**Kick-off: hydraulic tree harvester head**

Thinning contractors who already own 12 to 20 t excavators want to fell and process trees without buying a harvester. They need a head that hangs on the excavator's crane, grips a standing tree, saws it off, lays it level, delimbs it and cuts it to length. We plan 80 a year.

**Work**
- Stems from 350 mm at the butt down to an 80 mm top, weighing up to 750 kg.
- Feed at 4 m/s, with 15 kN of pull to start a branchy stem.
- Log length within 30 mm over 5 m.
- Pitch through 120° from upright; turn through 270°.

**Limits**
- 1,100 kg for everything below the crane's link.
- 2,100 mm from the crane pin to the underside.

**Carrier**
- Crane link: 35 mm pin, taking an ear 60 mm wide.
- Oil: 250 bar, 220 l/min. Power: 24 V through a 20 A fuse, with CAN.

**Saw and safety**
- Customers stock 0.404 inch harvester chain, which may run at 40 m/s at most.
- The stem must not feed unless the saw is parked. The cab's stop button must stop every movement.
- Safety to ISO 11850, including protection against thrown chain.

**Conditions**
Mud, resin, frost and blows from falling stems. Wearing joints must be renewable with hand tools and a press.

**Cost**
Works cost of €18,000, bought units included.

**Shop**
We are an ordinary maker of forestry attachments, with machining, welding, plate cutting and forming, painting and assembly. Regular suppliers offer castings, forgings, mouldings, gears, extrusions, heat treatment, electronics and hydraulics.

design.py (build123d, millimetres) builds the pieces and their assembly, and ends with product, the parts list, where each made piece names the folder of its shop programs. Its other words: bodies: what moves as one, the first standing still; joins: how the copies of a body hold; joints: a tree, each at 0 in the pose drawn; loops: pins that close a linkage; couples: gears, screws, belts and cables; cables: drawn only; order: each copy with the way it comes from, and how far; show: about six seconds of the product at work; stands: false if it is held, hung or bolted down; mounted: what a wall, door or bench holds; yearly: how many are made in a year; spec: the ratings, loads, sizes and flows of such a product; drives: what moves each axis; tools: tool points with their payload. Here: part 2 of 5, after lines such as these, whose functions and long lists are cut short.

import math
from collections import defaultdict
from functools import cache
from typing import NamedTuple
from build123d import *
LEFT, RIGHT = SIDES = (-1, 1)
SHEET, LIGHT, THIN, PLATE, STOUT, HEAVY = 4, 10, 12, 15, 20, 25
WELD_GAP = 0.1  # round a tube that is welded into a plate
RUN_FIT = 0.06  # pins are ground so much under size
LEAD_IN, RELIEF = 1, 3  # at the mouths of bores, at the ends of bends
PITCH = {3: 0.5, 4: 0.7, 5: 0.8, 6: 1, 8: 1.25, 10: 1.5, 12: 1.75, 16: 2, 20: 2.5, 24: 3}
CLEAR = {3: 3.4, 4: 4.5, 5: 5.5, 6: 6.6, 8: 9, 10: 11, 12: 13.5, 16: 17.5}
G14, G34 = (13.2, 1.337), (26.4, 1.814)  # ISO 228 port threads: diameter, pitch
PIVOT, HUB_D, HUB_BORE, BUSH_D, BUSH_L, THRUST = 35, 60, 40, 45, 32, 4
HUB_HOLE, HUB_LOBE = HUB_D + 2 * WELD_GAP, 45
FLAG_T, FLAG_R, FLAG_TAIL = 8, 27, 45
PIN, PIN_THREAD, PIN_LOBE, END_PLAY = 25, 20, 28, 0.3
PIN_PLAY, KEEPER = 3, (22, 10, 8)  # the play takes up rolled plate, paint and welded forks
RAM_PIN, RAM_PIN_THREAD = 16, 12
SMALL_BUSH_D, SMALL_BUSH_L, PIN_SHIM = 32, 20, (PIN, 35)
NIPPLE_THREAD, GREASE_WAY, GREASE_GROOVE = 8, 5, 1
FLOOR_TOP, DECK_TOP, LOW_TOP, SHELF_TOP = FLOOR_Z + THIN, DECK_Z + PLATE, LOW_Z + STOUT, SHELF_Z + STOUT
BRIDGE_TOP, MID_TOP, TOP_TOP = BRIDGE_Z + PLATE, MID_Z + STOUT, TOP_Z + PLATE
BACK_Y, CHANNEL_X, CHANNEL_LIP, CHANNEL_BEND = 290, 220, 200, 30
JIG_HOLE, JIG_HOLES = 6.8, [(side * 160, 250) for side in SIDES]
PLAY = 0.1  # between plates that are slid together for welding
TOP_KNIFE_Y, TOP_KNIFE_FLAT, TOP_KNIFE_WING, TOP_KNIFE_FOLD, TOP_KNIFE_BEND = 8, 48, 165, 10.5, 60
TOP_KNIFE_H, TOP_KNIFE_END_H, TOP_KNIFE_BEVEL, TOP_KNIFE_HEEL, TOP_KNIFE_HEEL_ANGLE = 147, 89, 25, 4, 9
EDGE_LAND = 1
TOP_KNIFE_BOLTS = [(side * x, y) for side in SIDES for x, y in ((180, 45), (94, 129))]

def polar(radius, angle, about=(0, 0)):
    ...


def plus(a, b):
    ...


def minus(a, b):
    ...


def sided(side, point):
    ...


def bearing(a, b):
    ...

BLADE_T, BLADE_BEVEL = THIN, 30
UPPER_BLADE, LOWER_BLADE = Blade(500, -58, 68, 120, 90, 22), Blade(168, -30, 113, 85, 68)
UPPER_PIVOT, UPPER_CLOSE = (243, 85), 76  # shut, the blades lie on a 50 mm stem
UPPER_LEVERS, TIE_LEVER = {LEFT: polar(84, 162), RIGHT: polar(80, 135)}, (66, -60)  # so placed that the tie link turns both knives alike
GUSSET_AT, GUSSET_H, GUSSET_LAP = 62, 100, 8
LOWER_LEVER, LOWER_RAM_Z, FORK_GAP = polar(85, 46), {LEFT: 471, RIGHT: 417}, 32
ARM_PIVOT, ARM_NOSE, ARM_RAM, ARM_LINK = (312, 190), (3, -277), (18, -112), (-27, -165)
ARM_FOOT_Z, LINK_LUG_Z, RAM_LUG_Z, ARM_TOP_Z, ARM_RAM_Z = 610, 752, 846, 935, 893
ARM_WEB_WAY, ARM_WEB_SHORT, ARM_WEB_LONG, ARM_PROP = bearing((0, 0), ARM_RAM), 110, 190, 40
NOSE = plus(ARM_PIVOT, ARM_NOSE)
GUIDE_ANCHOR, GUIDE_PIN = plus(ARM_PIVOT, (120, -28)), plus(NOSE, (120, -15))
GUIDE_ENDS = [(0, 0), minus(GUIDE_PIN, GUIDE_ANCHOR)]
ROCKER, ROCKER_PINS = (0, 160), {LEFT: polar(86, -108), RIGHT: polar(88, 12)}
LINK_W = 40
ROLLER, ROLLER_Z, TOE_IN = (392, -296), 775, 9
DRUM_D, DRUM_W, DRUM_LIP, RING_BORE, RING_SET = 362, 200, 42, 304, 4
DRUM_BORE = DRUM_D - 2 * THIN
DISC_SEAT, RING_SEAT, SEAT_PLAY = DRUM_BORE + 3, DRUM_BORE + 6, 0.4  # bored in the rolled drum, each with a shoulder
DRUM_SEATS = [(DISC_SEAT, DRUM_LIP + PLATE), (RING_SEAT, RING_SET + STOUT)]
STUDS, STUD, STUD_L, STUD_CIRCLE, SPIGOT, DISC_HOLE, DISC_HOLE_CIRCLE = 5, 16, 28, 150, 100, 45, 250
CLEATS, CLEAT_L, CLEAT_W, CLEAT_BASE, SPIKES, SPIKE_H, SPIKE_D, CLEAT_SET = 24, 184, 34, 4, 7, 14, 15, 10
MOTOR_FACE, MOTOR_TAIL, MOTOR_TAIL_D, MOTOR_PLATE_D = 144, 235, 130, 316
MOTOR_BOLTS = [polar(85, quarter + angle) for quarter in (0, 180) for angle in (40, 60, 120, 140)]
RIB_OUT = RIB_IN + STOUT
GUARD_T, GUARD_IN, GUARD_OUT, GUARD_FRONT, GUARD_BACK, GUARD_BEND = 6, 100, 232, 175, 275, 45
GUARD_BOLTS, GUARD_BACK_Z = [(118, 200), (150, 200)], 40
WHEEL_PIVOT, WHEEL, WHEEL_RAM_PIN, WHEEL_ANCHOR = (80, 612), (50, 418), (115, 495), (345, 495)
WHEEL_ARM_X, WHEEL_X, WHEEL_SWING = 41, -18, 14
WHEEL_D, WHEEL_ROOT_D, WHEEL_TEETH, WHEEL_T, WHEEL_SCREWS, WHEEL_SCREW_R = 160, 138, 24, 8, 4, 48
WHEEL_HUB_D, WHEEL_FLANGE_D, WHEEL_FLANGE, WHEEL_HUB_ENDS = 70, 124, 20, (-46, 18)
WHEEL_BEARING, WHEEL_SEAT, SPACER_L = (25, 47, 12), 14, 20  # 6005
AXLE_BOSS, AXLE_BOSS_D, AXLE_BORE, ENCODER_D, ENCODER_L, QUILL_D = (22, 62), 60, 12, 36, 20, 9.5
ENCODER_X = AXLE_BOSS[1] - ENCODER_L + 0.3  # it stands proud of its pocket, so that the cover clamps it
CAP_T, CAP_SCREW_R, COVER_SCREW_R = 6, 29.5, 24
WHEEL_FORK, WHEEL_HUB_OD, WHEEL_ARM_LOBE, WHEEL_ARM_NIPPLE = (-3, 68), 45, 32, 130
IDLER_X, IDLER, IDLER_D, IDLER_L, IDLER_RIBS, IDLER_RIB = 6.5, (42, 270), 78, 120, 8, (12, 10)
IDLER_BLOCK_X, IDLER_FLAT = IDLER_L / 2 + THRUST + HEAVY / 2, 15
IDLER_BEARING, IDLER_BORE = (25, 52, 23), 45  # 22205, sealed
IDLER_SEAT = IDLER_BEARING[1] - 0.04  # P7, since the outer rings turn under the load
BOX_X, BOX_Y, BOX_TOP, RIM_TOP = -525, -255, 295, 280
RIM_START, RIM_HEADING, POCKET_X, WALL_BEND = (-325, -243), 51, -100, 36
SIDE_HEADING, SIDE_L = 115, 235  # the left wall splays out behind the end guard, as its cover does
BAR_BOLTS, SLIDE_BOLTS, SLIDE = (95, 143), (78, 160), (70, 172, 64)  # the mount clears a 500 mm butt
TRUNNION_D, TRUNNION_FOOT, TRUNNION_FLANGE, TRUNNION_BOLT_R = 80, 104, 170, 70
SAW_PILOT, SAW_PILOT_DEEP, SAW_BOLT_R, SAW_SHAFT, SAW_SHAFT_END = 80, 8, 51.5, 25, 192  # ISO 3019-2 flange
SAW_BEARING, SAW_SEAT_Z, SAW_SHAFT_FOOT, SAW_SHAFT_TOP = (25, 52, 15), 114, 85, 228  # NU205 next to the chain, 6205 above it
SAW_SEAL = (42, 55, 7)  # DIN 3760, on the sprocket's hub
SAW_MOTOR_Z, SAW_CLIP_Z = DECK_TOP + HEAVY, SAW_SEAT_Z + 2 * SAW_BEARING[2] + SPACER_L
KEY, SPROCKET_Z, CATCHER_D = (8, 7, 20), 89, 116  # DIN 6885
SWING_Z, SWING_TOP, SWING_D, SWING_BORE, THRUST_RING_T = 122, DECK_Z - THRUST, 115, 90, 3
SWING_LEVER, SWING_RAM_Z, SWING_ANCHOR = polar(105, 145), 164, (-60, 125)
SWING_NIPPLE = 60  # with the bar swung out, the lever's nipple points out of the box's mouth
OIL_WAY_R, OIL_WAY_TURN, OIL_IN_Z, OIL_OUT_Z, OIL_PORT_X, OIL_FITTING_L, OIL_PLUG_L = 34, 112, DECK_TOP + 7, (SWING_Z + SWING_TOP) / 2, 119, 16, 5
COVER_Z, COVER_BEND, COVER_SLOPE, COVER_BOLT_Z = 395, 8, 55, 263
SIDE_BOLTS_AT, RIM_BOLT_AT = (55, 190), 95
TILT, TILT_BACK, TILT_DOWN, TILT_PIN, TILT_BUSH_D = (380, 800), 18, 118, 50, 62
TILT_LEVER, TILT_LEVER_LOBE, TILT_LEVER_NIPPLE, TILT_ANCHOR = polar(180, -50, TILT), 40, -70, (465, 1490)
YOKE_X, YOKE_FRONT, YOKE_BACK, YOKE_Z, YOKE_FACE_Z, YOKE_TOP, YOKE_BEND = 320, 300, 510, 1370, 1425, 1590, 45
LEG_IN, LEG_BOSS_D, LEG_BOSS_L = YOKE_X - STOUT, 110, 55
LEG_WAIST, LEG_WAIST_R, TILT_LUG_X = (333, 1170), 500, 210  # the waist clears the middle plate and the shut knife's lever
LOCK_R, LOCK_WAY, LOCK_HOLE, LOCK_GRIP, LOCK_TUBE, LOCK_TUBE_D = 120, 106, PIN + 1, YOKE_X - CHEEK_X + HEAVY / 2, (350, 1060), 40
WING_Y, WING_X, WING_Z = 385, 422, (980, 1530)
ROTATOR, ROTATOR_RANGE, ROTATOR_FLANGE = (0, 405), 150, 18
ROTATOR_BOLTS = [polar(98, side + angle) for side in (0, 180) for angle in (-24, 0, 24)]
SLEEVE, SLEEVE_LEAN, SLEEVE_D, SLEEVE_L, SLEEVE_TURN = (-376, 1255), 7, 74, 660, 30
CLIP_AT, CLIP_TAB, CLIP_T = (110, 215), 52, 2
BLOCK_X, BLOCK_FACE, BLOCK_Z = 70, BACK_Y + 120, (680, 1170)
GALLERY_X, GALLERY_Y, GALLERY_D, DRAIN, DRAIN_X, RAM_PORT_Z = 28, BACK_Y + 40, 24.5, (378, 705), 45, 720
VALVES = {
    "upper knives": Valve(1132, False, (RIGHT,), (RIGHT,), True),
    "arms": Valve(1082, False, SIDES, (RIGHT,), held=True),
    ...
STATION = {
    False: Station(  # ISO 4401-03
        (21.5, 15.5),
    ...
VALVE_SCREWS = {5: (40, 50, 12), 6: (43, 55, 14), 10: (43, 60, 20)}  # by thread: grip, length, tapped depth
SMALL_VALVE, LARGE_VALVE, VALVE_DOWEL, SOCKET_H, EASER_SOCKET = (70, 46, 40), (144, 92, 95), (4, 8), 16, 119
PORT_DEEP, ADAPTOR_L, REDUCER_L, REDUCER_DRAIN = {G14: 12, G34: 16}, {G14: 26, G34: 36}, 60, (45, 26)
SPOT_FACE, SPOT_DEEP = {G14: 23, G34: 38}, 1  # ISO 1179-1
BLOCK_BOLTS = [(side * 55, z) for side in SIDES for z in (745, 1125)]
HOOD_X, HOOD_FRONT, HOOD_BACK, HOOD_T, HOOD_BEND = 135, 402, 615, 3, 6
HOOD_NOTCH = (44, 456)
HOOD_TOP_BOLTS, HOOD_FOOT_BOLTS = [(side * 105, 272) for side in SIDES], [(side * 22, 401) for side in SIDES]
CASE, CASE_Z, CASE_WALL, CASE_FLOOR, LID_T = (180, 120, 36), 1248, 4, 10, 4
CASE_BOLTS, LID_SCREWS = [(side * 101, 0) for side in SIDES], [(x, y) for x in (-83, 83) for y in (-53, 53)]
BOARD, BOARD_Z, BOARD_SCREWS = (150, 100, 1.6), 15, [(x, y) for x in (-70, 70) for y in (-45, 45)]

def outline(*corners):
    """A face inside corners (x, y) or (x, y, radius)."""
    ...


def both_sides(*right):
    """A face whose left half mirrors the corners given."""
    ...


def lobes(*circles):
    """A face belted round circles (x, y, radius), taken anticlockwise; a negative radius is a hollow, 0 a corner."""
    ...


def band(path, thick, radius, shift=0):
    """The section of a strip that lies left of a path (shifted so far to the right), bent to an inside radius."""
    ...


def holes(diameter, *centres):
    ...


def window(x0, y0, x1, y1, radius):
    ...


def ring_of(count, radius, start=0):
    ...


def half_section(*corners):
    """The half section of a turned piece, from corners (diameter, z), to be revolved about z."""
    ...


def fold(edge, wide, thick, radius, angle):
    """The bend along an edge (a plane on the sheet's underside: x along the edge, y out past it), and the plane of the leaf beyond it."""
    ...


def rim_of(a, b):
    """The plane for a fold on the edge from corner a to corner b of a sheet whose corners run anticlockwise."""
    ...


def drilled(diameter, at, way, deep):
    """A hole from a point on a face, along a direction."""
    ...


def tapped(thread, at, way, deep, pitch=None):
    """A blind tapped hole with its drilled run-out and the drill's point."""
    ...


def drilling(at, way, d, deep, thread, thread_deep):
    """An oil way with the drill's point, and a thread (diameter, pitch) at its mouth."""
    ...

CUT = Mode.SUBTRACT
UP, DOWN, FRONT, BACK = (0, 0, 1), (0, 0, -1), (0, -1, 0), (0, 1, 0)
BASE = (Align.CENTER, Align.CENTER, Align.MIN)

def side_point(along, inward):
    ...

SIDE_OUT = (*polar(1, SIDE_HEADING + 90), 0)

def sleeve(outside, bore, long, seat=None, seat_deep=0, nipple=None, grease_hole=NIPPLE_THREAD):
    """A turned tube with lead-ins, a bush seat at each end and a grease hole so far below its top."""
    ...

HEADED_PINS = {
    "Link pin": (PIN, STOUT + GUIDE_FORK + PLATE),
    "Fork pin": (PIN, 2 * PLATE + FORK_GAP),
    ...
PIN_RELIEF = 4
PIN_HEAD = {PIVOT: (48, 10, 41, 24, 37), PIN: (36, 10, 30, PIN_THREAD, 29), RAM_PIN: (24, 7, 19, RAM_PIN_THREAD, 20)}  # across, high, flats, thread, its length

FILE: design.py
def undercut(d, z):
    """A relief for the grinding wheel, under a shoulder."""
    return [(d, z - 2), (d - 0.6, z - 2), (d - 0.6, z)]


def headed_pin(name):
    """The nut draws the washer up against the shoulder, so that the eyes stay free."""
    size, grip = HEADED_PINS[name]
    across, high, flats, thread, tail = PIN_HEAD[size]
    d, pitch, shoulder = size - RUN_FIT, PITCH[thread], -grip - PIN_PLAY
    root, tip = round(thread - 1.4 * pitch, 1), shoulder - tail
    seat = shoulder - 2  # centres the washer
    end = [(0, tip), (root, tip), (thread, tip + (thread - root) / 2), (thread, seat - PIN_RELIEF), (root, seat - PIN_RELIEF), (root, seat), (thread, seat), (thread, shoulder)]
    with BuildPart() as pin:
        revolve(half_section(*end, (d - 1, shoulder), (d, shoulder + LEAD_IN), *undercut(d, 0), (across, 0), (across, high - LEAD_IN), (across - 2 * LEAD_IN, high), (0, high)), Axis.Z)
        with Locations(*[(0, side * (flats + across) / 2, 0) for side in SIDES]):
            Box(across, across, high, align=BASE, mode=CUT)
    return pin.part


def make_link_pin():
    return headed_pin("Link pin")


def make_fork_pin():
    return headed_pin("Fork pin")


def make_clevis_pin():
    return headed_pin("Clevis pin")


def make_swing_pin():
    return headed_pin("Swing pin")


def make_swing_rod_pin():
    return headed_pin("Swing rod pin")


def make_lever_pin():
    return headed_pin("Lever pin")


def make_guide_pin():
    return headed_pin("Guide pin")


def make_tie_pin():
    return headed_pin("Tie pin")


def make_ram_rod_pin():
    return headed_pin("Ram rod pin")


def make_ram_base_pin():
    return headed_pin("Ram base pin")


def make_pin_keeper():
    with BuildPart() as keeper:
        Box(*KEEPER, align=(Align.CENTER, Align.MIN, Align.MIN))
    return keeper.part


# Knives


def top_knife_facets():
    """The three flats of the top knife, each a plane on its face with its corners, and the two bends. y is up, z to the back."""
    flat, wing, high, end = TOP_KNIFE_FLAT, TOP_KNIFE_WING, TOP_KNIFE_H, TOP_KNIFE_END_H
    facets, bends = [(Plane.XY, [(-flat, 0), (flat, 0), (flat, high), (-flat, high)])], []
    for side, (a, b) in ((RIGHT, ((flat, 0), (flat, high))), (LEFT, ((-flat, high), (-flat, 0)))):
        bend, leaf = fold(rim_of(a, b), high, PLATE, TOP_KNIFE_BEND, -TOP_KNIFE_FOLD)
        face = Plane(leaf.from_local_coords((high * (side > 0), 0)), leaf.y_dir * side, leaf.z_dir)
        facets.append((face, [(0, 0), (wing, 0), (wing, end), (0, high)] if side > 0 else [(-wing, 0), (0, 0), (0, high), (-wing, end)]))
        bends.append(bend)
    return facets, bends


def top_knife_blank():
    facets, bends = top_knife_facets()
    with BuildPart() as blank:
        add(bends)
        for face, corners in facets:
            extrude(face * outline(*corners), amount=PLATE, dir=face.z_dir)
    return blank.part


def top_knife_bevels():
    """Each ground flat: its facet, its edge with the metal on the left, the edge's depth behind the face, and the angle."""
    bevels = []
    for face, (heel_a, heel_b, edge_a, edge_b) in top_knife_facets()[0]:
        for a, b, depth, angle in ((edge_a, edge_b, EDGE_LAND, TOP_KNIFE_BEVEL), (heel_a, heel_b, TOP_KNIFE_HEEL, -TOP_KNIFE_HEEL_ANGLE)):
            run_out = 32 if angle > 0 else 8
            bevels.append((face, polar(run_out, bearing(b, a), a), polar(run_out, bearing(a, b), b), depth, angle))
    return bevels


def make_top_knife():
    with BuildPart() as knife:
        add(top_knife_blank())
        for face, a, b, depth, angle in top_knife_bevels():
            slope, reach = math.tan(math.radians(angle)), 60
            wedge = outline((-10, depth - 10 * slope), (reach, depth + reach * slope), (-10, depth + math.copysign(reach, angle)))
            across = Plane((*a, 0), (*polar(1, bearing(a, b) + 90), 0), (*polar(1, bearing(a, b)), 0))
            add(face * Solid.extrude(across * wedge, across.z_dir * math.dist(a, b)), mode=CUT)
    return knife.part


def make_knife_base():
    back = TOP_KNIFE_Y + PLATE + PLAY
    knee = TOP_KNIFE_FLAT + (TOP_KNIFE_BEND + PLATE) * math.tan(math.radians(TOP_KNIFE_FOLD / 2))
    with BuildPart() as base:
        with BuildSketch():
            add(both_sides((knee, back), (208, back - (208 - knee) * math.tan(math.radians(TOP_KNIFE_FOLD))), (208, 75, 20), (118, 156, 20)))
            add(holes(CLEAR[16], *TOP_KNIFE_BOLTS), mode=CUT)
        extrude(amount=PLATE)
    return base.part


def make_knife_stay():
    with BuildPart() as stay:
        extrude(Plane.YZ * outline((0, 0), (95, 0), (95, 12), (12, 62), (0, 62)), amount=PLATE / 2, both=True)
    return stay.part


def blade_plan(blade):
    half = BLADE_T / 2
    with BuildSketch() as plan:
        with BuildLine():
            for out in (-half, half):
                ThreePointArc(*[blade.point(turn, out) for turn in (blade.start, blade.sweep / 2, blade.sweep)])
            for turn in (blade.start, blade.sweep):
                Line(blade.point(turn, -half), blade.point(turn, half))
        make_face()
    return plan.sketch


def blade_turns(blade, count):
    """Even steps along a blade, running out past both ends."""
    return [blade.start - 2 + (blade.sweep - blade.start + 4) * k / count for k in range(count + 1)]


def bevel_stations(blade, count):
    """The bevel's top lies in a plane that falls with the blade: that plane's normal, and points with their outward ways."""
    root, tip = [Vector(*blade.point(turn), blade.high(turn)) for turn in (blade.start, blade.sweep)]
    up = (tip - root).cross(Vector(UP).cross(tip - root)).normalized()
    lifted = lambda point: Vector(*point, root.Z - (Vector(*point, root.Z) - root).dot(up) / up.Z)
    edge = lambda turn: lifted(blade.point(turn, EDGE_LAND - BLADE_T / 2))
    return up, [(edge(turn), up.cross(edge(turn + 1) - edge(turn - 1)).normalized()) for turn in blade_turns(blade, count)]


def tip_corners(blade):
    """What the rounding takes off a blade's tip, in the flat: x runs on from the tip, y up."""
    radius, high = blade.tip_round, blade.tip_high
    return outline((-radius, -3), (3, -3), (3, high + 5), (-radius, high + 5)) - window(-3 * radius, -1, 1, high + 2, radius)


def knife_blade(blade, side):
    """The bevel runs along the top, on the outside, so that the edge lies on the stem."""
    steep, (up, stations) = 1 / math.tan(math.radians(BLADE_BEVEL)), bevel_stations(blade, 12)
    above = [(-BLADE_T, 0), (BLADE_T, 0), (BLADE_T, blade.root_high), (-BLADE_T, blade.root_high)]
    wedge = [(-2, 2 * steep), (BLADE_T, -BLADE_T * steep), (BLADE_T + 2, 2 * steep)]
    with BuildPart() as knife:
        extrude(blade_plan(blade), amount=blade.root_high + 1, dir=UP)
        add(Solid.make_loft([Wire.make_polygon([(*blade.point(turn, out), blade.high(turn) + z) for out, z in above]) for turn in blade_turns(blade, 12)]), mode=CUT)
        add(Solid.make_loft([Wire.make_polygon([point + way * out + up * z for out, z in wedge]) for point, way in stations]), mode=CUT)
        if blade.tip_round:
            along = Vector(polar(1, blade.heading - blade.sweep))
            extrude(Plane(blade.point(blade.sweep), along, along.cross(Vector(UP))) * tip_corners(blade), amount=BLADE_T, both=True, mode=CUT)
        if side == LEFT:
            mirror(about=Plane.YZ, mode=Mode.REPLACE)
    return knife.part


def make_left_upper_blade():
    return knife_blade(UPPER_BLADE, LEFT)


def make_right_upper_blade():
    return knife_blade(UPPER_BLADE, RIGHT)


def make_left_lower_blade():
    return knife_blade(LOWER_BLADE, LEFT)


def make_right_lower_blade():
    return knife_blade(LOWER_BLADE, RIGHT)


def crescent(blade, *stations):
    """A rib along the blade's back, through three stations (degrees along it, width)."""
    back = BLADE_T / 2 + WELD_GAP
    outer, inner = [blade.point(turn, back + wide) for turn, wide in stations], [blade.point(turn, back) for turn, wide in stations]
    ends = [Edge.make_line(outer[k], inner[k]) for k in (0, 2)]
    return Face(Wire([Edge.make_three_point_arc(*outer), Edge.make_three_point_arc(*inner), *ends]))


def blade_room(blade):
    """What a plate on the hub leaves free for the blade and its gusset."""
    sector = outline((0, 0), *[polar(3 * HUB_D, blade.heading + turn) for turn in (30, -35, -100)])
    return sector & holes(2 * (blade.radius + BLADE_T / 2 + WELD_GAP), blade.centre)[0]


def knife_plate(thick, faces, pins=(), blade=None):
    with BuildPart() as plate:
        with BuildSketch():
            add(faces)
            add(holes(HUB_HOLE, (0, 0)) + holes(PIN, *pins), mode=CUT)
            if blade:
                add(blade_room(blade), mode=CUT)
        extrude(amount=thick)
    return plate.part


def lever_to(pin, hub=HUB_LOBE):
    return lobes((0, 0, hub), (*pin, PIN_LOBE))


UPPER_RIB, LOWER_RIB = ((0, 36), (40, 36), (63, 5)), ((0, 48), (58, 38), (108, 12))


def make_left_upper_rib():
    return knife_plate(HEAVY, [crescent(UPPER_BLADE, *UPPER_RIB), *holes(2 * HUB_LOBE, (0, 0))], blade=UPPER_BLADE)


def make_right_upper_rib():
    faces = [crescent(UPPER_BLADE, *UPPER_RIB), lever_to(UPPER_LEVERS[RIGHT]), lever_to(TIE_LEVER)]
    return knife_plate(HEAVY, faces, (UPPER_LEVERS[RIGHT], TIE_LEVER), UPPER_BLADE)


def make_rib_doubler():
    with BuildPart() as doubler:
        extrude(crescent(UPPER_BLADE, (16, 40), (42, 51), (66, 5)), amount=STOUT, dir=UP)
    return doubler.part


def make_left_high_lever():
    return knife_plate(HEAVY, lever_to(UPPER_LEVERS[LEFT], 50), [UPPER_LEVERS[LEFT]])


def make_left_low_lever():
    return knife_plate(STOUT, lever_to(UPPER_LEVERS[LEFT]), [UPPER_LEVERS[LEFT]], UPPER_BLADE)


def make_right_low_lever():
    return knife_plate(STOUT, lobes((0, 0, HUB_LOBE), (*TIE_LEVER, PIN_LOBE + 2), (0, 1, HUB_LOBE), (*UPPER_LEVERS[RIGHT], PIN_LOBE)), (UPPER_LEVERS[RIGHT], TIE_LEVER))


def gusset_line(blade=UPPER_BLADE):
    """Where the root gusset meets the blade, and where it touches the hub."""
    foot = blade.point(math.degrees(GUSSET_AT / blade.radius), -BLADE_T / 2 - WELD_GAP)
    return foot, polar(HUB_HOLE / 2, bearing((0, 0), foot) - math.degrees(math.acos(HUB_HOLE / 2 / math.hypot(*foot))))


def make_root_gusset():
    with BuildPart() as gusset:
        Box(math.dist(*gusset_line()) + GUSSET_LAP, LIGHT, GUSSET_H, align=(Align.MIN, Align.CENTER, Align.MIN))
    return gusset.part


def make_lower_rib():
    """Its back runs into the ring round the hub without a notch."""
    swell = BLADE_T / 2 + WELD_GAP + LOWER_RIB[0][1] - HUB_LOBE
    return knife_plate(STOUT, [crescent(LOWER_BLADE, *LOWER_RIB), *holes(2 * HUB_LOBE + swell, LOWER_BLADE.point(0, swell / 2))], blade=LOWER_BLADE)


def make_lower_lever():
    return knife_plate(PLATE, lever_to(LOWER_LEVER), [LOWER_LEVER], LOWER_BLADE)


# The way in which the grease nipple stands out of each eye of a link
LINK_NIPPLES = {"Tie link": (-100, -10), "Left sync link": (-90, -30), "Right sync link": (-100, 215), "Guide link": (70, 20)}


def link_bar(name, thick, path, wide=LINK_W, jig_holes=()):
    """A bar along a path, with an eye for a bush at each end."""
    ends = path[0], path[-1]
    with BuildPart() as link:
        with BuildSketch():
            add([band(path, wide, 60, wide / 2), *holes(2 * PIN_LOBE, *ends)])
            add(holes(SMALL_BUSH_D, *ends) + holes(JIG_HOLE, *jig_holes), mode=CUT)
        extrude(amount=thick)
        add([drilled(NIPPLE_THREAD, (*end, thick / 2), (*polar(1, way), 0), PIN_LOBE + 1) for end, way in zip(ends, LINK_NIPPLES[name])], mode=CUT)
    return link.part


TIE_ENDS = [sided(LEFT, plus(UPPER_PIVOT, UPPER_LEVERS[LEFT])), plus(UPPER_PIVOT, TIE_LEVER)]


def make_tie_link():
    return link_bar("Tie link", STOUT, [TIE_ENDS[0], (140, 62), (228, 28), TIE_ENDS[1]], 32, [(-110, 102.5), (268, 26.5)])


# Roller arms and rollers


def sync_ends(side):
    return [sided(side, plus(ARM_PIVOT, ARM_LINK)), plus(ROCKER, ROCKER_PINS[side])]


def make_left_sync_link():
    return link_bar("Left sync link", HEAVY, [sync_ends(LEFT)[0], (-193, 27), (-83, 49), sync_ends(LEFT)[1]], 32)


def make_right_sync_link():
    return link_bar("Right sync link", HEAVY, [sync_ends(RIGHT)[0], (220, 110), sync_ends(RIGHT)[1]])


def make_guide_link():
    return link_bar("Guide link", HEAVY, GUIDE_ENDS)


def make_rocker_plate():
    return knife_plate(STOUT, lobes((*ROCKER_PINS[LEFT], PIN_LOBE), (*ROCKER_PINS[RIGHT], PIN_LOBE), (0, 0, HUB_LOBE)), ROCKER_PINS.values())


def make_left_rocker_lug():
    return knife_plate(PLATE, lever_to(ROCKER_PINS[LEFT]), [ROCKER_PINS[LEFT]])


def make_right_rocker_lug():
    return knife_plate(PLATE, lever_to(ROCKER_PINS[RIGHT]), [ROCKER_PINS[RIGHT]])


def arm_plate(circles, pivots=(), pins=(), taps=()):
    with BuildPart() as plate:
        with BuildSketch():
            add(lobes((0, 0, HUB_LOBE), *circles))
            add(holes(HUB_HOLE, (0, 0)) + holes(PIVOT, *pivots) + holes(PIN, *pins) + holes(8, *taps), mode=CUT)
        extrude(amount=STOUT)
    return plate.part


def make_arm_top_plate():
    pivots = (ARM_NOSE, ARM_RAM)
    return arm_plate([(*ARM_NOSE, 36), (*ARM_RAM, 40)], pivots, taps=[polar(FLAG_TAIL, 90, pivot) for pivot in pivots])


def make_arm_foot_plate():
    """Its nose stands just behind the drum's rim."""
    return arm_plate([(*ARM_NOSE, 32), (*ARM_RAM, 40)], [ARM_NOSE], taps=[polar(FLAG_TAIL, 90, ARM_NOSE), polar(FLAG_TAIL, -90, ARM_RAM)])


def make_arm_ram_lug():
    return arm_plate([(*ARM_RAM, 37), (*polar(ARM_WEB_LONG - 10, ARM_WEB_WAY), 20), (*ARM_RAM, 37)], [ARM_RAM])


def make_arm_link_lug():
    return arm_plate([(*ARM_LINK, PIN_LOBE), (*ARM_RAM, 22)], pins=[ARM_LINK])


def make_arm_fork_lug():
    """It is welded to the web's side and to the hub; with the link lug it makes a fork for the sync link."""
    with BuildPart() as lug:
        with BuildSketch():
            add(lobes((0, 0, HUB_LOBE), (*ARM_LINK, PIN_LOBE), (*ARM_RAM, 22)))
            add(holes(HUB_HOLE, (0, 0)) + holes(PIN, ARM_LINK), mode=CUT)
            with Locations(Rot(0, 0, ARM_WEB_WAY) * Pos(0, -PLATE / 2 - PLAY)):
                Rectangle(2 * ARM_WEB_LONG, 2 * HUB_LOBE, align=(Align.CENTER, Align.MIN), mode=CUT)
        extrude(amount=PLATE)
    return lug.part


def arm_web(high, foot, top, start=HUB_HOLE / 2):
    """The webs and the prop take the feed force from the arm's outer plates to its hub."""
    with BuildPart() as web:
        extrude(Plane.XZ * outline((start, 0), (foot, 0), (top, high), (start, high)), amount=PLATE / 2, both=True)
    return web.part


def make_arm_lower_web():
    return arm_web(LINK_LUG_Z - ARM_FOOT_Z - STOUT, ARM_WEB_LONG, ARM_WEB_SHORT)


def make_arm_upper_web():
    return arm_web(RAM_LUG_Z - LINK_LUG_Z - STOUT, ARM_WEB_SHORT, ARM_WEB_LONG)


def make_arm_prop():
    return arm_web(ARM_TOP_Z - RAM_LUG_Z - STOUT, ARM_WEB_LONG, ARM_WEB_LONG, ARM_WEB_LONG - ARM_PROP)


def from_roller(point):
    """A point of the plan as the right roller sees it: outward, and back along its axis."""
    return polar(math.dist(ROLLER, point), bearing(ROLLER, point) + TOE_IN)


def make_motor_plate():
    with BuildPart() as plate:
        with BuildSketch():
            Circle(MOTOR_PLATE_D / 2)
            add(holes(MOTOR_TAIL_D + 1, (0, 0)) + holes(CLEAR[12], *MOTOR_BOLTS), mode=CUT)
        extrude(amount=STOUT)
    return plate.part


def make_carrier_rib():
    face, nose, guide = MOTOR_FACE + STOUT, from_roller(NOSE), from_roller(GUIDE_PIN)
    with BuildPart() as rib:
        with BuildSketch():
            add(lobes((nose[0] - 40, face - 20, 0), (170, face - 20, 0), (170, face, 0), (155, 210, 15), (*guide, PIN_LOBE + 4), (*nose, 40)))
            add(outline((-200, 0), (200, 0), (200, face), (-200, face)), mode=CUT)
            add(holes(HUB_HOLE, nose) + holes(PIN, guide) + holes(10, *GUARD_BOLTS), mode=CUT)
            add(outline((nose[0] - 16, face), (nose[0] + 16, face), (nose[0] + 16, nose[1]), (nose[0] - 16, nose[1])), mode=CUT)
        extrude(amount=STOUT)
    return rib.part


def make_carrier_lug():
    """With the lower rib it makes a fork for the guide link."""
    face, guide = MOTOR_FACE + STOUT, from_roller(GUIDE_PIN)
    with BuildPart() as lug:
        with BuildSketch():
            add(lobes((-30, face, 0), (60, face, 0), (*guide, PIN_LOBE + 2)))
            add(holes(PIN, guide), mode=CUT)
        extrude(amount=STOUT)
    return lug.part


def make_motor_guard():
    half = RIB_OUT + GUARD_T
    with BuildPart() as guard:
        with BuildSketch(Plane.XZ.offset(-GUARD_BACK)):
            add(band([(GUARD_IN, -half), (GUARD_OUT, -half), (GUARD_OUT, half), (GUARD_IN, half)], GUARD_T, GUARD_BEND))
        extrude(amount=GUARD_BACK - GUARD_FRONT)
        corner = outline((GUARD_IN, GUARD_BACK - 30), (GUARD_IN + 30, GUARD_BACK), (GUARD_IN, GUARD_BACK))  # for the guide link
        extrude([corner, *holes(CLEAR[10], *GUARD_BOLTS)], amount=half, both=True, mode=CUT)
    return guard.part


def make_guard_back():
    """It shuts the guard above the hoses."""
    near, far, top = GUARD_IN + 30, GUARD_OUT - GUARD_T - PLAY, RIB_OUT - PLAY
    with BuildPart() as back:
        extrude(outline((near, GUARD_BACK_Z), (far, GUARD_BACK_Z), (far, top, GUARD_BEND), (near, top)), amount=GUARD_T / 2, both=True)
    return back.part


# The roller's pieces lie about z, which points to the back, with the disc's outer face at z = 0.
def make_drum():
    with BuildPart() as drum:
        with BuildSketch(Plane.XY.offset(-DRUM_LIP)):
            Circle(DRUM_D / 2)
            Circle(DRUM_BORE / 2, mode=CUT)
        extrude(amount=DRUM_W)
        add([drilled(d, (0, 0, -DRUM_LIP), UP, deep) for d, deep in DRUM_SEATS], mode=CUT)
    return drum.part


def make_drum_ring():
    with BuildPart() as ring:
        with BuildSketch():
            Circle((RING_SEAT - SEAT_PLAY) / 2)
            Circle(RING_BORE / 2, mode=CUT)
        extrude(amount=STOUT)
    return ring.part


def make_roller_disc():
    with BuildPart() as disc:
        with BuildSketch():
            Circle((DISC_SEAT - SEAT_PLAY) / 2)
            add(holes(SPIGOT, (0, 0)) + holes(CLEAR[STUD], *ring_of(STUDS, STUD_CIRCLE / 2)) + holes(DISC_HOLE, *ring_of(STUDS, DISC_HOLE_CIRCLE / 2)), mode=CUT)
        extrude(amount=PLATE)
    return disc.part


def make_cleat():
    """A forged strip along x: a rib, and a row of conical spikes beside it."""
    with BuildPart() as cleat:
        with BuildSketch():
            RectangleRounded(CLEAT_L, CLEAT_W, 6)
        extrude(amount=CLEAT_BASE, taper=10)
        with BuildSketch(Plane.XY.offset(CLEAT_BASE)):
            with Locations((0, -9)):
                RectangleRounded(CLEAT_L - 14, 9, 4)
        extrude(amount=SPIKE_H - CLEAT_BASE - 2, taper=12)
        with Locations((0, 6.5, CLEAT_BASE)):
            with GridLocations((CLEAT_L - 22) / (SPIKES - 1), 0, SPIKES, 1):
                Cone(SPIKE_D / 2, 1.6, SPIKE_H - CLEAT_BASE, align=BASE)
        land = cleat.faces().filter_by(Axis.Z).sort_by(Axis.Z)[1]
        fillet([edge for wire in land.inner_wires() for edge in wire.edges()], 2)
    return cleat.part


# Measuring wheel and idler. The turned pieces lie about z, which stands for the head's x.


def make_wheel_arm():
    with BuildPart() as arm:
        with BuildSketch(Plane.YZ):
            add(lobes((*WHEEL_PIVOT, WHEEL_ARM_LOBE), (*WHEEL, 41), (*WHEEL_RAM_PIN, 19)))
            add(holes(WHEEL_HUB_OD + 2 * WELD_GAP, WHEEL_PIVOT) + holes(AXLE_BOSS_D + 2 * WELD_GAP, WHEEL) + holes(RAM_PIN, WHEEL_RAM_PIN), mode=CUT)
        extrude(amount=STOUT / 2, both=True)
        add(drilled(NIPPLE_THREAD, (0, *WHEEL_PIVOT), (0, *polar(1, WHEEL_ARM_NIPPLE)), WHEEL_ARM_LOBE + 1), mode=CUT)
    return arm.part


def make_wheel_arm_hub():
    return sleeve(WHEEL_HUB_OD, SMALL_BUSH_D, WHEEL_FORK[1] - WHEEL_FORK[0] - 2 * THRUST, nipple=WHEEL_FORK[1] - THRUST - WHEEL_ARM_X, grease_hole=GREASE_WAY)


WHEEL_CLIP = WHEEL_SEAT - 2 * WHEEL_BEARING[2] - SPACER_L


def make_wheel_axle():
    """Hollow, with the encoder's pocket in its boss; the groove is for a DIN 471 ring."""
    (near, far), journal, end, pocket = AXLE_BOSS, WHEEL_BEARING[0], WHEEL_CLIP - 5, ENCODER_D + 0.4
    groove = [(journal, WHEEL_CLIP - 1.3), (23.9, WHEEL_CLIP - 1.3), (23.9, WHEEL_CLIP), (journal, WHEEL_CLIP)]
    outside = [(journal - 1, end), (journal, end + 0.5), *groove, (journal, WHEEL_SEAT), (31, WHEEL_SEAT), (31, near), (AXLE_BOSS_D - 2, near), (AXLE_BOSS_D, near + 1), (AXLE_BOSS_D, far)]
    with BuildPart() as axle:
        revolve(half_section((AXLE_BORE, end), *outside, (pocket + 1, far), (pocket, far - 0.5), (pocket, ENCODER_X), (AXLE_BORE, ENCODER_X)), Axis.Z)
        add([tapped(4, (*p, far), DOWN, 9) for p in ring_of(4, COVER_SCREW_R, 45)], mode=CUT)
    return axle.part


def make_wheel_hub():
    (near, far), seat = WHEEL_HUB_ENDS, WHEEL_BEARING[1]
    flange = [(WHEEL_HUB_D, WHEEL_X - WHEEL_FLANGE / 2), (WHEEL_FLANGE_D, WHEEL_X - WHEEL_FLANGE / 2), (WHEEL_FLANGE_D, WHEEL_X + WHEEL_FLANGE / 2), (WHEEL_HUB_D, WHEEL_X + WHEEL_FLANGE / 2)]
    with BuildPart() as hub:
        revolve(half_section((seat, near + 0.5), (seat + 1, near), (WHEEL_HUB_D - 2, near), (WHEEL_HUB_D, near + 1), *flange, (WHEEL_HUB_D, far - 1), (WHEEL_HUB_D - 2, far), (42, far), (42, WHEEL_SEAT), (seat, WHEEL_SEAT)), Axis.Z)
        add([drilled(8, (*p, near), UP, far - near) for p in ring_of(2 * WHEEL_SCREWS, WHEEL_SCREW_R)], mode=CUT)
        add([tapped(5, (*p, near), UP, 12) for p in ring_of(4, CAP_SCREW_R, 45)], mode=CUT)
    return hub.part


def make_tooth_ring():
    step = 360 / WHEEL_TEETH
    tooth = ((WHEEL_ROOT_D, -0.36), (WHEEL_D, -0.06), (WHEEL_D, 0.06), (WHEEL_ROOT_D, 0.36))
    with BuildPart() as ring:
        with BuildSketch():
            add(outline(*[polar(d / 2, step * (k + part)) for k in range(WHEEL_TEETH) for d, part in tooth]))
            add(holes(WHEEL_HUB_D + 0.4, (0, 0)) + holes(CLEAR[8], *ring_of(WHEEL_SCREWS, WHEEL_SCREW_R)), mode=CUT)
        extrude(amount=WHEEL_T)
    return ring.part


def make_wheel_cap():
    """Its spigot holds the outer rings in; the quill is pressed into its middle."""
    face, spigot, seat = WHEEL_HUB_ENDS[0], WHEEL_BEARING[1] - 0.1, QUILL_D - 0.03
    with BuildPart() as cap:
        revolve(half_section((seat, face - CAP_T), (WHEEL_HUB_D - 4, face - CAP_T), (WHEEL_HUB_D, face - CAP_T + 2), (WHEEL_HUB_D, face), (spigot, face), (spigot, WHEEL_CLIP - 0.5), (spigot - 1, WHEEL_CLIP), (42, WHEEL_CLIP), (42, face + 6), (seat, face + 6)), Axis.Z)
        add([drilled(CLEAR[5], (*p, face), DOWN, CAP_T) for p in ring_of(4, CAP_SCREW_R, 45)], mode=CUT)
    return cap.part


QUILL_TIP = ENCODER_X - 1.3


def make_quill():
    foot, d = WHEEL_HUB_ENDS[0] - CAP_T, QUILL_D
    with BuildPart() as quill:
        revolve(half_section((0, foot), (d - 1, foot), (d, foot + 0.5), (d, QUILL_TIP), (6.1, QUILL_TIP), (6.1, QUILL_TIP - 3), (0, QUILL_TIP - 3)), Axis.Z)
    return quill.part


def make_encoder_cover():
    with BuildPart() as cover:
        with BuildSketch():
            Circle(AXLE_BOSS_D / 2)
            add(holes(13, (0, 0)) + holes(CLEAR[4], *ring_of(4, COVER_SCREW_R, 45)), mode=CUT)
        extrude(amount=SHEET)
    return cover.part


def make_bearing_spacer():
    return plain_ring(WHEEL_BEARING[0] + 0.2, 31, SPACER_L)


def make_wheel_spacer():
    return plain_ring(41, WHEEL_BEARING[1] - 0.2, SPACER_L)


def make_saw_spacer():
    return plain_ring(46, SAW_BEARING[1] - 0.2, SPACER_L)


def make_idler_drum():
    return sleeve(IDLER_D, IDLER_BORE, IDLER_L, IDLER_SEAT, IDLER_BEARING[2])


def make_idler_rib():
    with BuildPart() as rib:
        Box(IDLER_RIB[1], IDLER_RIB[0], IDLER_L, align=(Align.MIN, Align.CENTER, Align.MIN))
    return rib.part


def make_idler_axle():
    half, d = IDLER_BLOCK_X + HEAVY / 2, PIN - RUN_FIT
    with BuildPart() as axle:
        revolve(half_section((0, -half), (d - 2, -half), (d, 1 - half), (d, half - 1), (d - 2, half), (0, half)), Axis.Z)
        with Locations(*[(0, face * (IDLER_FLAT + PIN) / 2, end * IDLER_BLOCK_X) for face in SIDES for end in SIDES]):
            Box(PIN, PIN, HEAVY + 1, mode=CUT)
        add([drilled(CLEAR[10], (0, -PIN, end * IDLER_BLOCK_X), BACK, 2 * PIN) for end in SIDES], mode=CUT)
    return axle.part


# Saw. Its pieces stand about the sprocket's axis at their heights, with the bar along x.

SWING_CLIP_Z = SWING_Z - THRUST - THRUST_RING_T


def oil_ways():
    """In from the flange's rim, down from under the motor, where a screw plugs it, and out between the swing bushes."""
    on, inward = lambda radius, z: (*polar(radius, OIL_WAY_TURN), z), (*polar(-1, OIL_WAY_TURN), 0)
    top, foot = SAW_MOTOR_Z - SAW_PILOT_DEEP, OIL_OUT_Z + 4
    return [
        (on(TRUNNION_FLANGE / 2, OIL_IN_Z), inward, NIPPLE_THREAD - 1, TRUNNION_FLANGE / 2 - OIL_WAY_R - 2, (NIPPLE_THREAD, 1), 10),
        (on(OIL_WAY_R, top), DOWN, NIPPLE_THREAD - 1, top - foot, (NIPPLE_THREAD, 1), OIL_PLUG_L + 1.5),
        (on(TRUNNION_D / 2, foot), inward, GREASE_WAY - 1, TRUNNION_D / 2 - OIL_WAY_R, None, 0),
    ]


def make_saw_housing():
    """The swing hub turns on its outside, the drive shaft's bearings sit inside; the grooves are for DIN 471 and 472 rings."""
    d, seat, pilot_z = TRUNNION_D - RUN_FIT, SAW_BEARING[1], SAW_MOTOR_Z - SAW_PILOT_DEEP
    outside = [(d - 2, TRUNNION_FOOT), (d, TRUNNION_FOOT + 1), (d, SWING_CLIP_Z - 2.65), (76.5, SWING_CLIP_Z - 2.65), (76.5, SWING_CLIP_Z), (d, SWING_CLIP_Z), (d, DECK_TOP), (TRUNNION_FLANGE, DECK_TOP), (TRUNNION_FLANGE, SAW_MOTOR_Z)]
    inside = [(SAW_PILOT + 1, SAW_MOTOR_Z), (SAW_PILOT, SAW_MOTOR_Z - 0.5), (SAW_PILOT, pilot_z), (seat + 2, pilot_z), (seat, pilot_z - 1), (seat, SAW_CLIP_Z + 2.15), (55, SAW_CLIP_Z + 2.15), (55, SAW_CLIP_Z), (seat, SAW_CLIP_Z), (seat, SAW_SEAT_Z), (46, SAW_SEAT_Z)]
    _, seal, seal_wide = SAW_SEAL
    foot = [(46, TRUNNION_FOOT + seal_wide), (seal, TRUNNION_FOOT + seal_wide), (seal, TRUNNION_FOOT + 0.5), (seal + 1, TRUNNION_FOOT)]
    with BuildPart() as housing:
        revolve(half_section(*outside, *inside, *foot), Axis.Z)
        add([drilled(CLEAR[12], (*p, DECK_TOP), UP, HEAVY) for p in ring_of(4, TRUNNION_BOLT_R)], mode=CUT)
        add([drilled(8, (*p, DECK_TOP), UP, HEAVY) for p in ring_of(4, SAW_BOLT_R, 45)], mode=CUT)
        add([drilling(*hole) for hole in oil_ways()], mode=CUT)
    return housing.part


def key_shape(z):
    """A parallel key, half sunk in a shaft of the saw, centred at a height."""
    wide, high, long = KEY
    with BuildPart() as key:
        with BuildSketch(Plane.YZ.offset(SAW_SHAFT / 2 - 4).shift_origin((SAW_SHAFT / 2 - 4, 0, z))):
            SlotOverall(long, wide, rotation=90)
        extrude(amount=high)
    return key.part


SPROCKET_KEY_Z, MOTOR_KEY_Z = SPROCKET_Z + 12, SAW_SHAFT_END + 14


def make_saw_shaft():
    socket = SAW_SHAFT_END - 2
    outside = [(SAW_SHAFT - 2, SAW_SHAFT_FOOT), (SAW_SHAFT, SAW_SHAFT_FOOT + 1), *undercut(SAW_SHAFT, SAW_CLIP_Z), (33, SAW_CLIP_Z), (33, SAW_CLIP_Z + 4), (40, SAW_CLIP_Z + 4), (40, SAW_SHAFT_TOP)]
    with BuildPart() as shaft:
        revolve(half_section((0, SAW_SHAFT_FOOT), *outside, (SAW_SHAFT + 1, SAW_SHAFT_TOP), (SAW_SHAFT, SAW_SHAFT_TOP - 0.5), (SAW_SHAFT, socket), (0, socket)), Axis.Z)
        add([key_shape(SPROCKET_KEY_Z), tapped(10, (0, 0, SAW_SHAFT_FOOT), UP, 20)], mode=CUT)
        with BuildSketch(Plane.YZ.shift_origin((0, 0, MOTOR_KEY_Z + 12))):  # the motor's key drives in an open slot
            SlotOverall(KEY[2] + 26, KEY[0], rotation=90)
        extrude(amount=SAW_SHAFT, mode=CUT)
    return shaft.part


def make_chain_catcher():
    foot = SPROCKET_Z - STOUT
    with BuildPart() as catcher:
        revolve(half_section((CLEAR[10], foot), (CATCHER_D - 4, foot), (CATCHER_D, foot + 2), (CATCHER_D, SPROCKET_Z - 2), (CATCHER_D - 4, SPROCKET_Z), (SAW_SHAFT + 0.1, SPROCKET_Z), (SAW_SHAFT + 0.1, SAW_SHAFT_FOOT - 1), (CLEAR[10], SAW_SHAFT_FOOT - 1)), Axis.Z)
    return catcher.part


def make_swing_hub():
    return sleeve(SWING_D, SWING_BORE, SWING_TOP - SWING_Z, nipple=(SWING_TOP - SWING_Z) / 2)


def make_thrust_ring():
    with BuildPart() as ring:
        with BuildSketch():
            Circle(SWING_D / 2 - 5.5)
            Circle(TRUNNION_D / 2 + WELD_GAP, mode=CUT)
        extrude(amount=THRUST_RING_T)
    return ring.part


def swing_plate(thick, root, tip, tip_radius, bores):
    """A plate that is welded to the side of the swing hub and reaches out to a tip."""
    way = bearing((0, 0), tip)
    with BuildPart() as plate:
        with BuildSketch():
            add(lobes((*polar(root / 2, way - 90), 0), (*tip, tip_radius), (*polar(root / 2, way + 90), 0)))
            add(holes(SWING_D + 2 * WELD_GAP, (0, 0)) + bores, mode=CUT)
        extrude(amount=thick)
    return plate.part


def make_bar_holder():
    return swing_plate(PLATE, 80, (SLIDE[1] - 30, 0), 34, holes(CLEAR[10], *[(x, 0) for x in SLIDE_BOLTS]) + holes(22, (OIL_PORT_X, 0)))

def make_swing_lever():
    with BuildPart() as lever:
        add(swing_plate(STOUT, 48, SWING_LEVER, PIN_LOBE, holes(SMALL_BUSH_D, SWING_LEVER)))
        add(drilled(NIPPLE_THREAD, (*SWING_LEVER, STOUT / 2), (*polar(1, SWING_NIPPLE), 0), PIN_LOBE + 1), mode=CUT)
    return lever.part


def make_bar_clamp():
    with BuildPart() as clamp:
        with BuildSketch():
            add(window(SLIDE[0], -SLIDE[2] / 2, SLIDE[1], SLIDE[2] / 2, 10))
            add(holes(CLEAR[12], *[(x, 0) for x in BAR_BOLTS]), mode=CUT)
        extrude(amount=THIN)
    return clamp.part


def rim_point(along, inward):
    return polar(inward, RIM_HEADING + 90, polar(along, RIM_HEADING, RIM_START))


def cover_corners():
    """The saw cover's top, anticlockwise from its rear left corner; the first three edges carry its facets."""
    y, left, right = BOX_Y + COVER_SLOPE, COVER_SLOPE - SHEET, THIN + COVER_SLOPE
    at_front = lambda point, inward, heading: point((y - point(0, inward)[1]) / math.sin(math.radians(heading)), inward)
    front = at_front(side_point, left, SIDE_HEADING), at_front(rim_point, right, RIM_HEADING)
    return [side_point(SIDE_L - 20, left), *front, rim_point(182, right), (-335, 72), (-474, 10)]


def make_saw_cover():
    corners, outer = cover_corners(), COVER_BEND + SHEET
    facet = (COVER_SLOPE - outer) * math.sqrt(2)
    ways = [bearing(a, b) for a, b in zip(corners, corners[1:4])]
    mitres = [0, *[math.tan(math.radians((b - a) % 360 / 2)) * (COVER_SLOPE - SHEET - 3) for a, b in zip(ways, ways[1:])], 0]
    fall = lambda z: COVER_Z - COVER_SLOPE - z
    with BuildPart() as cover:
        extrude(outline(*corners), amount=SHEET, dir=UP)
        for k in range(3):
            edge, long = rim_of(corners[k], corners[k + 1]), math.dist(corners[k], corners[k + 1]) - 2 * RELIEF
            before, after = mitres[k] + RELIEF, mitres[k + 1] + RELIEF
            bend, leaf = fold(edge.shift_origin(edge.from_local_coords((RELIEF, 0))), long, SHEET, COVER_BEND, -45)
            add(bend)
            shoulders = [(long + RELIEF + mitres[k] / 6, SHEET)], [(-RELIEF - mitres[k + 1] / 6, SHEET)]
            extrude(leaf * outline((0, 0), (long, 0), *shoulders[0], (long + before, facet), (-after, facet), *shoulders[1]), amount=SHEET, dir=leaf.z_dir)
            wide = long + before + after
            bend, leaf = fold(leaf.shift_origin(leaf.from_local_coords((-after, facet))), wide, SHEET, COVER_BEND, -45)
            add(bend)
            short, deep = fall(BOX_TOP + 3), fall(COVER_BOLT_Z - 18)
            skirts = [[(wide, deep, 10), (20, deep, 10), (20, short), (0, short)], [(wide, short), (0, short)], [(wide, short), (wide - 50, short), (wide - 50, deep, 10), (0, deep, 10)]]
            extrude(leaf * outline((0, 0), (wide, 0), *skirts[k]), amount=SHEET, dir=leaf.z_dir)
        level = COVER_BOLT_Z - COVER_Z + SHEET
        add([drilled(CLEAR[10], (*side_point(along, 0), level), SIDE_OUT, SHEET) for along in SIDE_BOLTS_AT], mode=CUT)
        add(drilled(CLEAR[10], (*rim_point(RIM_BOLT_AT, THIN), level), (*polar(1, RIM_HEADING + 90), 0), SHEET), mode=CUT)
    return cover.part


# Tilt frame


def yoke_section():
    return band([(YOKE_X, YOKE_Z), (YOKE_X, YOKE_TOP), (-YOKE_X, YOKE_TOP), (-YOKE_X, YOKE_Z)], PLATE, YOKE_BEND)


def make_yoke():
    with BuildPart() as yoke:
        extrude(Plane.XZ.offset(-YOKE_FRONT) * yoke_section(), amount=YOKE_BACK - YOKE_FRONT, dir=BACK)
        add([drilled(CLEAR[16], (*plus(ROTATOR, p), YOKE_TOP), DOWN, PLATE) for p in ROTATOR_BOLTS], mode=CUT)
        for d, point in ((PIVOT + 1, TILT_ANCHOR), (8, polar(FLAG_TAIL, 180, TILT_ANCHOR))):
            add(drilled(d, (-YOKE_X, *point), (1, 0, 0), 2 * YOKE_X), mode=CUT)
    return yoke.part


def make_yoke_face():
    x, top = YOKE_X - PLATE - PLAY, YOKE_TOP - PLATE - PLAY
    with BuildPart() as face:
        extrude(Plane.XZ * both_sides((x, YOKE_FACE_Z), (x, top, YOKE_BEND)), amount=LIGHT, dir=BACK)
    return face.part


def make_yoke_pad():
    with BuildPart() as pad:
        with BuildSketch():
            RectangleRounded(2 * TILT_LUG_X - 40, 160, 25)
            add(holes(CLEAR[16], *ROTATOR_BOLTS), mode=CUT)
        extrude(amount=STOUT)
    return pad.part


def make_tilt_lug():
    top, front = YOKE_TOP - PLATE, YOKE_FRONT + 5 + LIGHT
    with BuildPart() as lug:
        with BuildSketch():
            add(lobes((front, top, 0), (front, top - 110, 0), (*TILT_ANCHOR, 36), (YOKE_BACK - 8, top, 0)))
            add(holes(PIVOT, TILT_ANCHOR), mode=CUT)
        extrude(amount=PLATE / 2, both=True)
    return lug.part


def make_tilt_leg():
    with BuildPart() as leg:
        with BuildSketch(Plane.YZ):
            add(lobes((YOKE_BACK, YOKE_Z, 0), (YOKE_FRONT, YOKE_Z, 0), (LEG_WAIST[0] - LEG_WAIST_R, LEG_WAIST[1], -LEG_WAIST_R), (*TILT, 78)))
            add(holes(LEG_BOSS_D + 2 * WELD_GAP, TILT) + holes(LOCK_HOLE, polar(LOCK_R, LOCK_WAY, TILT)), mode=CUT)
        extrude(amount=STOUT / 2, both=True)
    return leg.part


def clip_bolts():
    """Where the hose sleeve's clips are screwed to the left wing, as (x, z)."""
    return [polar(CLIP_TAB, SLEEVE_LEAN, polar(along, 90 + SLEEVE_LEAN, SLEEVE)) for along in CLIP_AT]


def wing(*taps):
    """Its tail runs down to the leg's boss, and stiffens the leg against the tilt pin's moment."""
    (low, high), boss = WING_Z, TILT[1] + LEG_BOSS_D / 2 + WELD_GAP
    with BuildPart() as plate:
        with BuildSketch(Plane.XZ):
            add(outline((YOKE_X, boss), (LEG_IN + LEG_BOSS_L - 3, boss), (WING_X - 34, low, 200), (WING_X, YOKE_Z, 200), (WING_X, high, 85), (YOKE_X, high)))
            if taps:
                add(holes(8, *taps), mode=CUT)
        extrude(amount=THIN / 2, both=True)
    return plate.part


def make_left_wing():
    return wing(*[sided(LEFT, point) for point in clip_bolts()])


def make_right_wing():
    return wing()


# Manifold, hood and controller


def on_face(valve, place):
    x, z = minus(place, STATION[valve.large].middle)
    return Vector(x, BLOCK_FACE, valve.z + z)


def line_of(valve, line):
    """The (y, z) at which one of a valve's lines crosses the block."""
    deep, rise = STATION[valve.large].lines[line]
    return (BLOCK_FACE - deep, valve.z + rise)


def manifold_ports():
    """Every threaded port by name: its thread, the middle of its spot face, and the way out."""
    low, high, x = BLOCK_Z[0] + SPOT_DEEP, BLOCK_Z[1] - SPOT_DEEP, BLOCK_X - SPOT_DEEP
    ports = {"drain": (G14, (0, DRAIN[0], low), DOWN), "ram": (G14, (x, GALLERY_Y, RAM_PORT_Z), (1, 0, 0))}
    for side, gallery, drain in zip(SIDES, ("return", "pressure"), ("saw drain", "ram drain")):
        ports[gallery], ports[f"plug {side}"] = (G34, (side * GALLERY_X, GALLERY_Y, low), DOWN), (G34, (side * GALLERY_X, GALLERY_Y, high), UP)
        ports[drain], ports[f"feed drain {side}"] = (G14, (side * DRAIN_X, DRAIN[0], low), DOWN), (G14, (side * x, *DRAIN), (side, 0, 0))
    for name, valve in VALVES.items():
        for line, sides in (("a", valve.a), ("b", valve.b)):
            ports.update({f"{name} {line} {side}": (G34 if valve.large else G14, (side * x, *line_of(valve, line)), (side, 0, 0)) for side in sides})
    return ports


def manifold_drillings():
    """Every hole: where it starts, its way, diameter and depth, and its thread with that one's depth."""
    low, high = BLOCK_Z
    drill = []
    for name, (thread, at, out) in manifold_ports().items():
        way, core, deep = -Vector(out), GALLERY_D if thread == G34 else 11.8, PORT_DEEP[thread]
        if at[1] == GALLERY_Y:
            drill.append((at, way, core, (high - low) / 2 if thread == G34 else at[0] - GALLERY_X, thread, deep))
        else:
            drill.append((at, way, core, deep + 3, thread, deep))
            reach = DRAIN[1] - low + 3 if out == DOWN else BLOCK_X + (20 if thread == G34 else 12)
            drill.append((Vector(at) + way * deep, way, STATION[thread == G34].bore, reach - deep, None, 0))
    for valve in VALVES.values():
        station = STATION[valve.large]
        for name, place in station.ports.items():
            mouth = on_face(valve, place)
            end = Vector(mouth.X, *line_of(valve, name)) if name in station.lines else Vector(GALLERY_X if name == "p" else -GALLERY_X, GALLERY_Y, mouth.Z)
            way, d = (end - mouth).normalized(), station.port
            short = 0 if name in station.lines else math.sqrt(GALLERY_D**2 - d**2) / 2 - PLAY
            drill.append((mouth - way * d / 4, way, d, min(10 * d, (end - mouth).length + d / 4 - short), None, 0))
        for d, places in station.screws.items():
            deep = VALVE_SCREWS[d][2]
            drill += [(on_face(valve, place), FRONT, d - PITCH[d], deep + 2 * PITCH[d], (d, PITCH[d]), deep) for place in places]
        drill += [(on_face(valve, place), FRONT, *VALVE_DOWEL, None, 0) for place in station.dowels]
    drill += [((x, BACK_Y, z), BACK, 10.2, 28, (12, PITCH[12]), 24) for x, z in BLOCK_BOLTS]
    return drill + [((x, y, low), UP, 6.8, 19, (8, PITCH[8]), 16) for x, y in HOOD_FOOT_BOLTS]


def make_manifold():
    """Pressure runs up the right gallery, return down the left, each drilled from both ends; slanted ways lead to them and to the two lines."""
    with BuildPart() as block:
        with Locations((0, BACK_Y, BLOCK_Z[0])):
            Box(2 * BLOCK_X, BLOCK_FACE - BACK_Y, BLOCK_Z[1] - BLOCK_Z[0], align=(Align.CENTER, Align.MIN, Align.MIN))
        add([drilled(SPOT_FACE[thread], at, out, SPOT_DEEP) for thread, at, out in manifold_ports().values()], mode=CUT)
        add([drilling(*hole) for hole in manifold_drillings()], mode=CUT)
    return block.part


def make_hood():
    """A tray over the valves, open towards the frame; drawn with its outside on z = 0, y up and z to the front."""
    x, low, high = HOOD_X - HOOD_T - HOOD_BEND, BLOCK_Z[0] + HOOD_BEND, TOP_TOP - HOOD_BEND
    corners, inside = [(-x, low), (x, low), (x, high), (-x, high)], HOOD_BACK - HOOD_T - HOOD_BEND
    reaches = [inside - HOOD_FOOT_BOLTS[0][1] + 10, inside - HOOD_FRONT, inside - HOOD_TOP_BOLTS[0][1] + 18, inside - HOOD_FRONT]
    with BuildPart() as hood:
        extrude(outline(*corners), amount=HOOD_T, dir=UP)
        for a, b, reach in zip(corners, corners[1:] + corners[:1], reaches):
            long, edge = math.dist(a, b) - 2 * RELIEF, rim_of(a, b)
            bend, leaf = fold(edge.shift_origin(edge.from_local_coords((RELIEF, 0))), long, HOOD_T, HOOD_BEND, 90)
            add(bend)
            extrude(leaf * outline((0, 0), (long, 0), (long, reach, 15), (0, reach, 15)), amount=HOOD_T, dir=leaf.z_dir)
        near, deep = HOOD_NOTCH  # the leads leave at a corner of the foot
        with Locations((near, BLOCK_Z[0], HOOD_BACK - deep)):
            Box(x - near, 2 * HOOD_T, deep, align=(Align.MIN, Align.CENTER, Align.MIN), mode=CUT)
        add([drilled(CLEAR[10], (x, TOP_TOP, HOOD_BACK - y), BACK, HOOD_T) for x, y in HOOD_TOP_BOLTS], mode=CUT)
        add([drilled(CLEAR[8], (x, BLOCK_Z[0], HOOD_BACK - y), FRONT, HOOD_T) for x, y in HOOD_FOOT_BOLTS], mode=CUT)
    return hood.part


CASE_EAR, CASE_EAR_T, CASE_CORNER = 22, 8, 8


def case_pocket():
    """The room inside the controller's case, round the corner posts for the lid's screws."""
    x, y = CASE[0] / 2 - CASE_WALL, CASE[1] / 2 - CASE_WALL
    post_x, post_y = LID_SCREWS[-1][0] - 5, LID_SCREWS[-1][1] - 5
    quarter = [(post_x, -y, 5.5), (post_x, -post_y, 2), (x, -post_y, 5.5)]
    return both_sides(*quarter, *[(a, -b, r) for a, b, r in quarter[::-1]])


def make_controller_case():
    wide, high, deep = CASE
    with BuildPart() as case:
        with BuildSketch():
            RectangleRounded(wide + 2 * CASE_EAR, high, CASE_CORNER)
            add(holes(CLEAR[8], *CASE_BOLTS), mode=CUT)
        extrude(amount=CASE_EAR_T)
        with BuildSketch():
            RectangleRounded(wide, high, CASE_CORNER)
        extrude(amount=deep)
        extrude(Pos(0, 0, deep) * case_pocket(), amount=deep - CASE_FLOOR, dir=DOWN, mode=CUT)
        add([tapped(4, (*p, deep), DOWN, 10) for p in LID_SCREWS] + [tapped(3, (*p, CASE_FLOOR), DOWN, 6.5) for p in BOARD_SCREWS], mode=CUT)
    return case.part
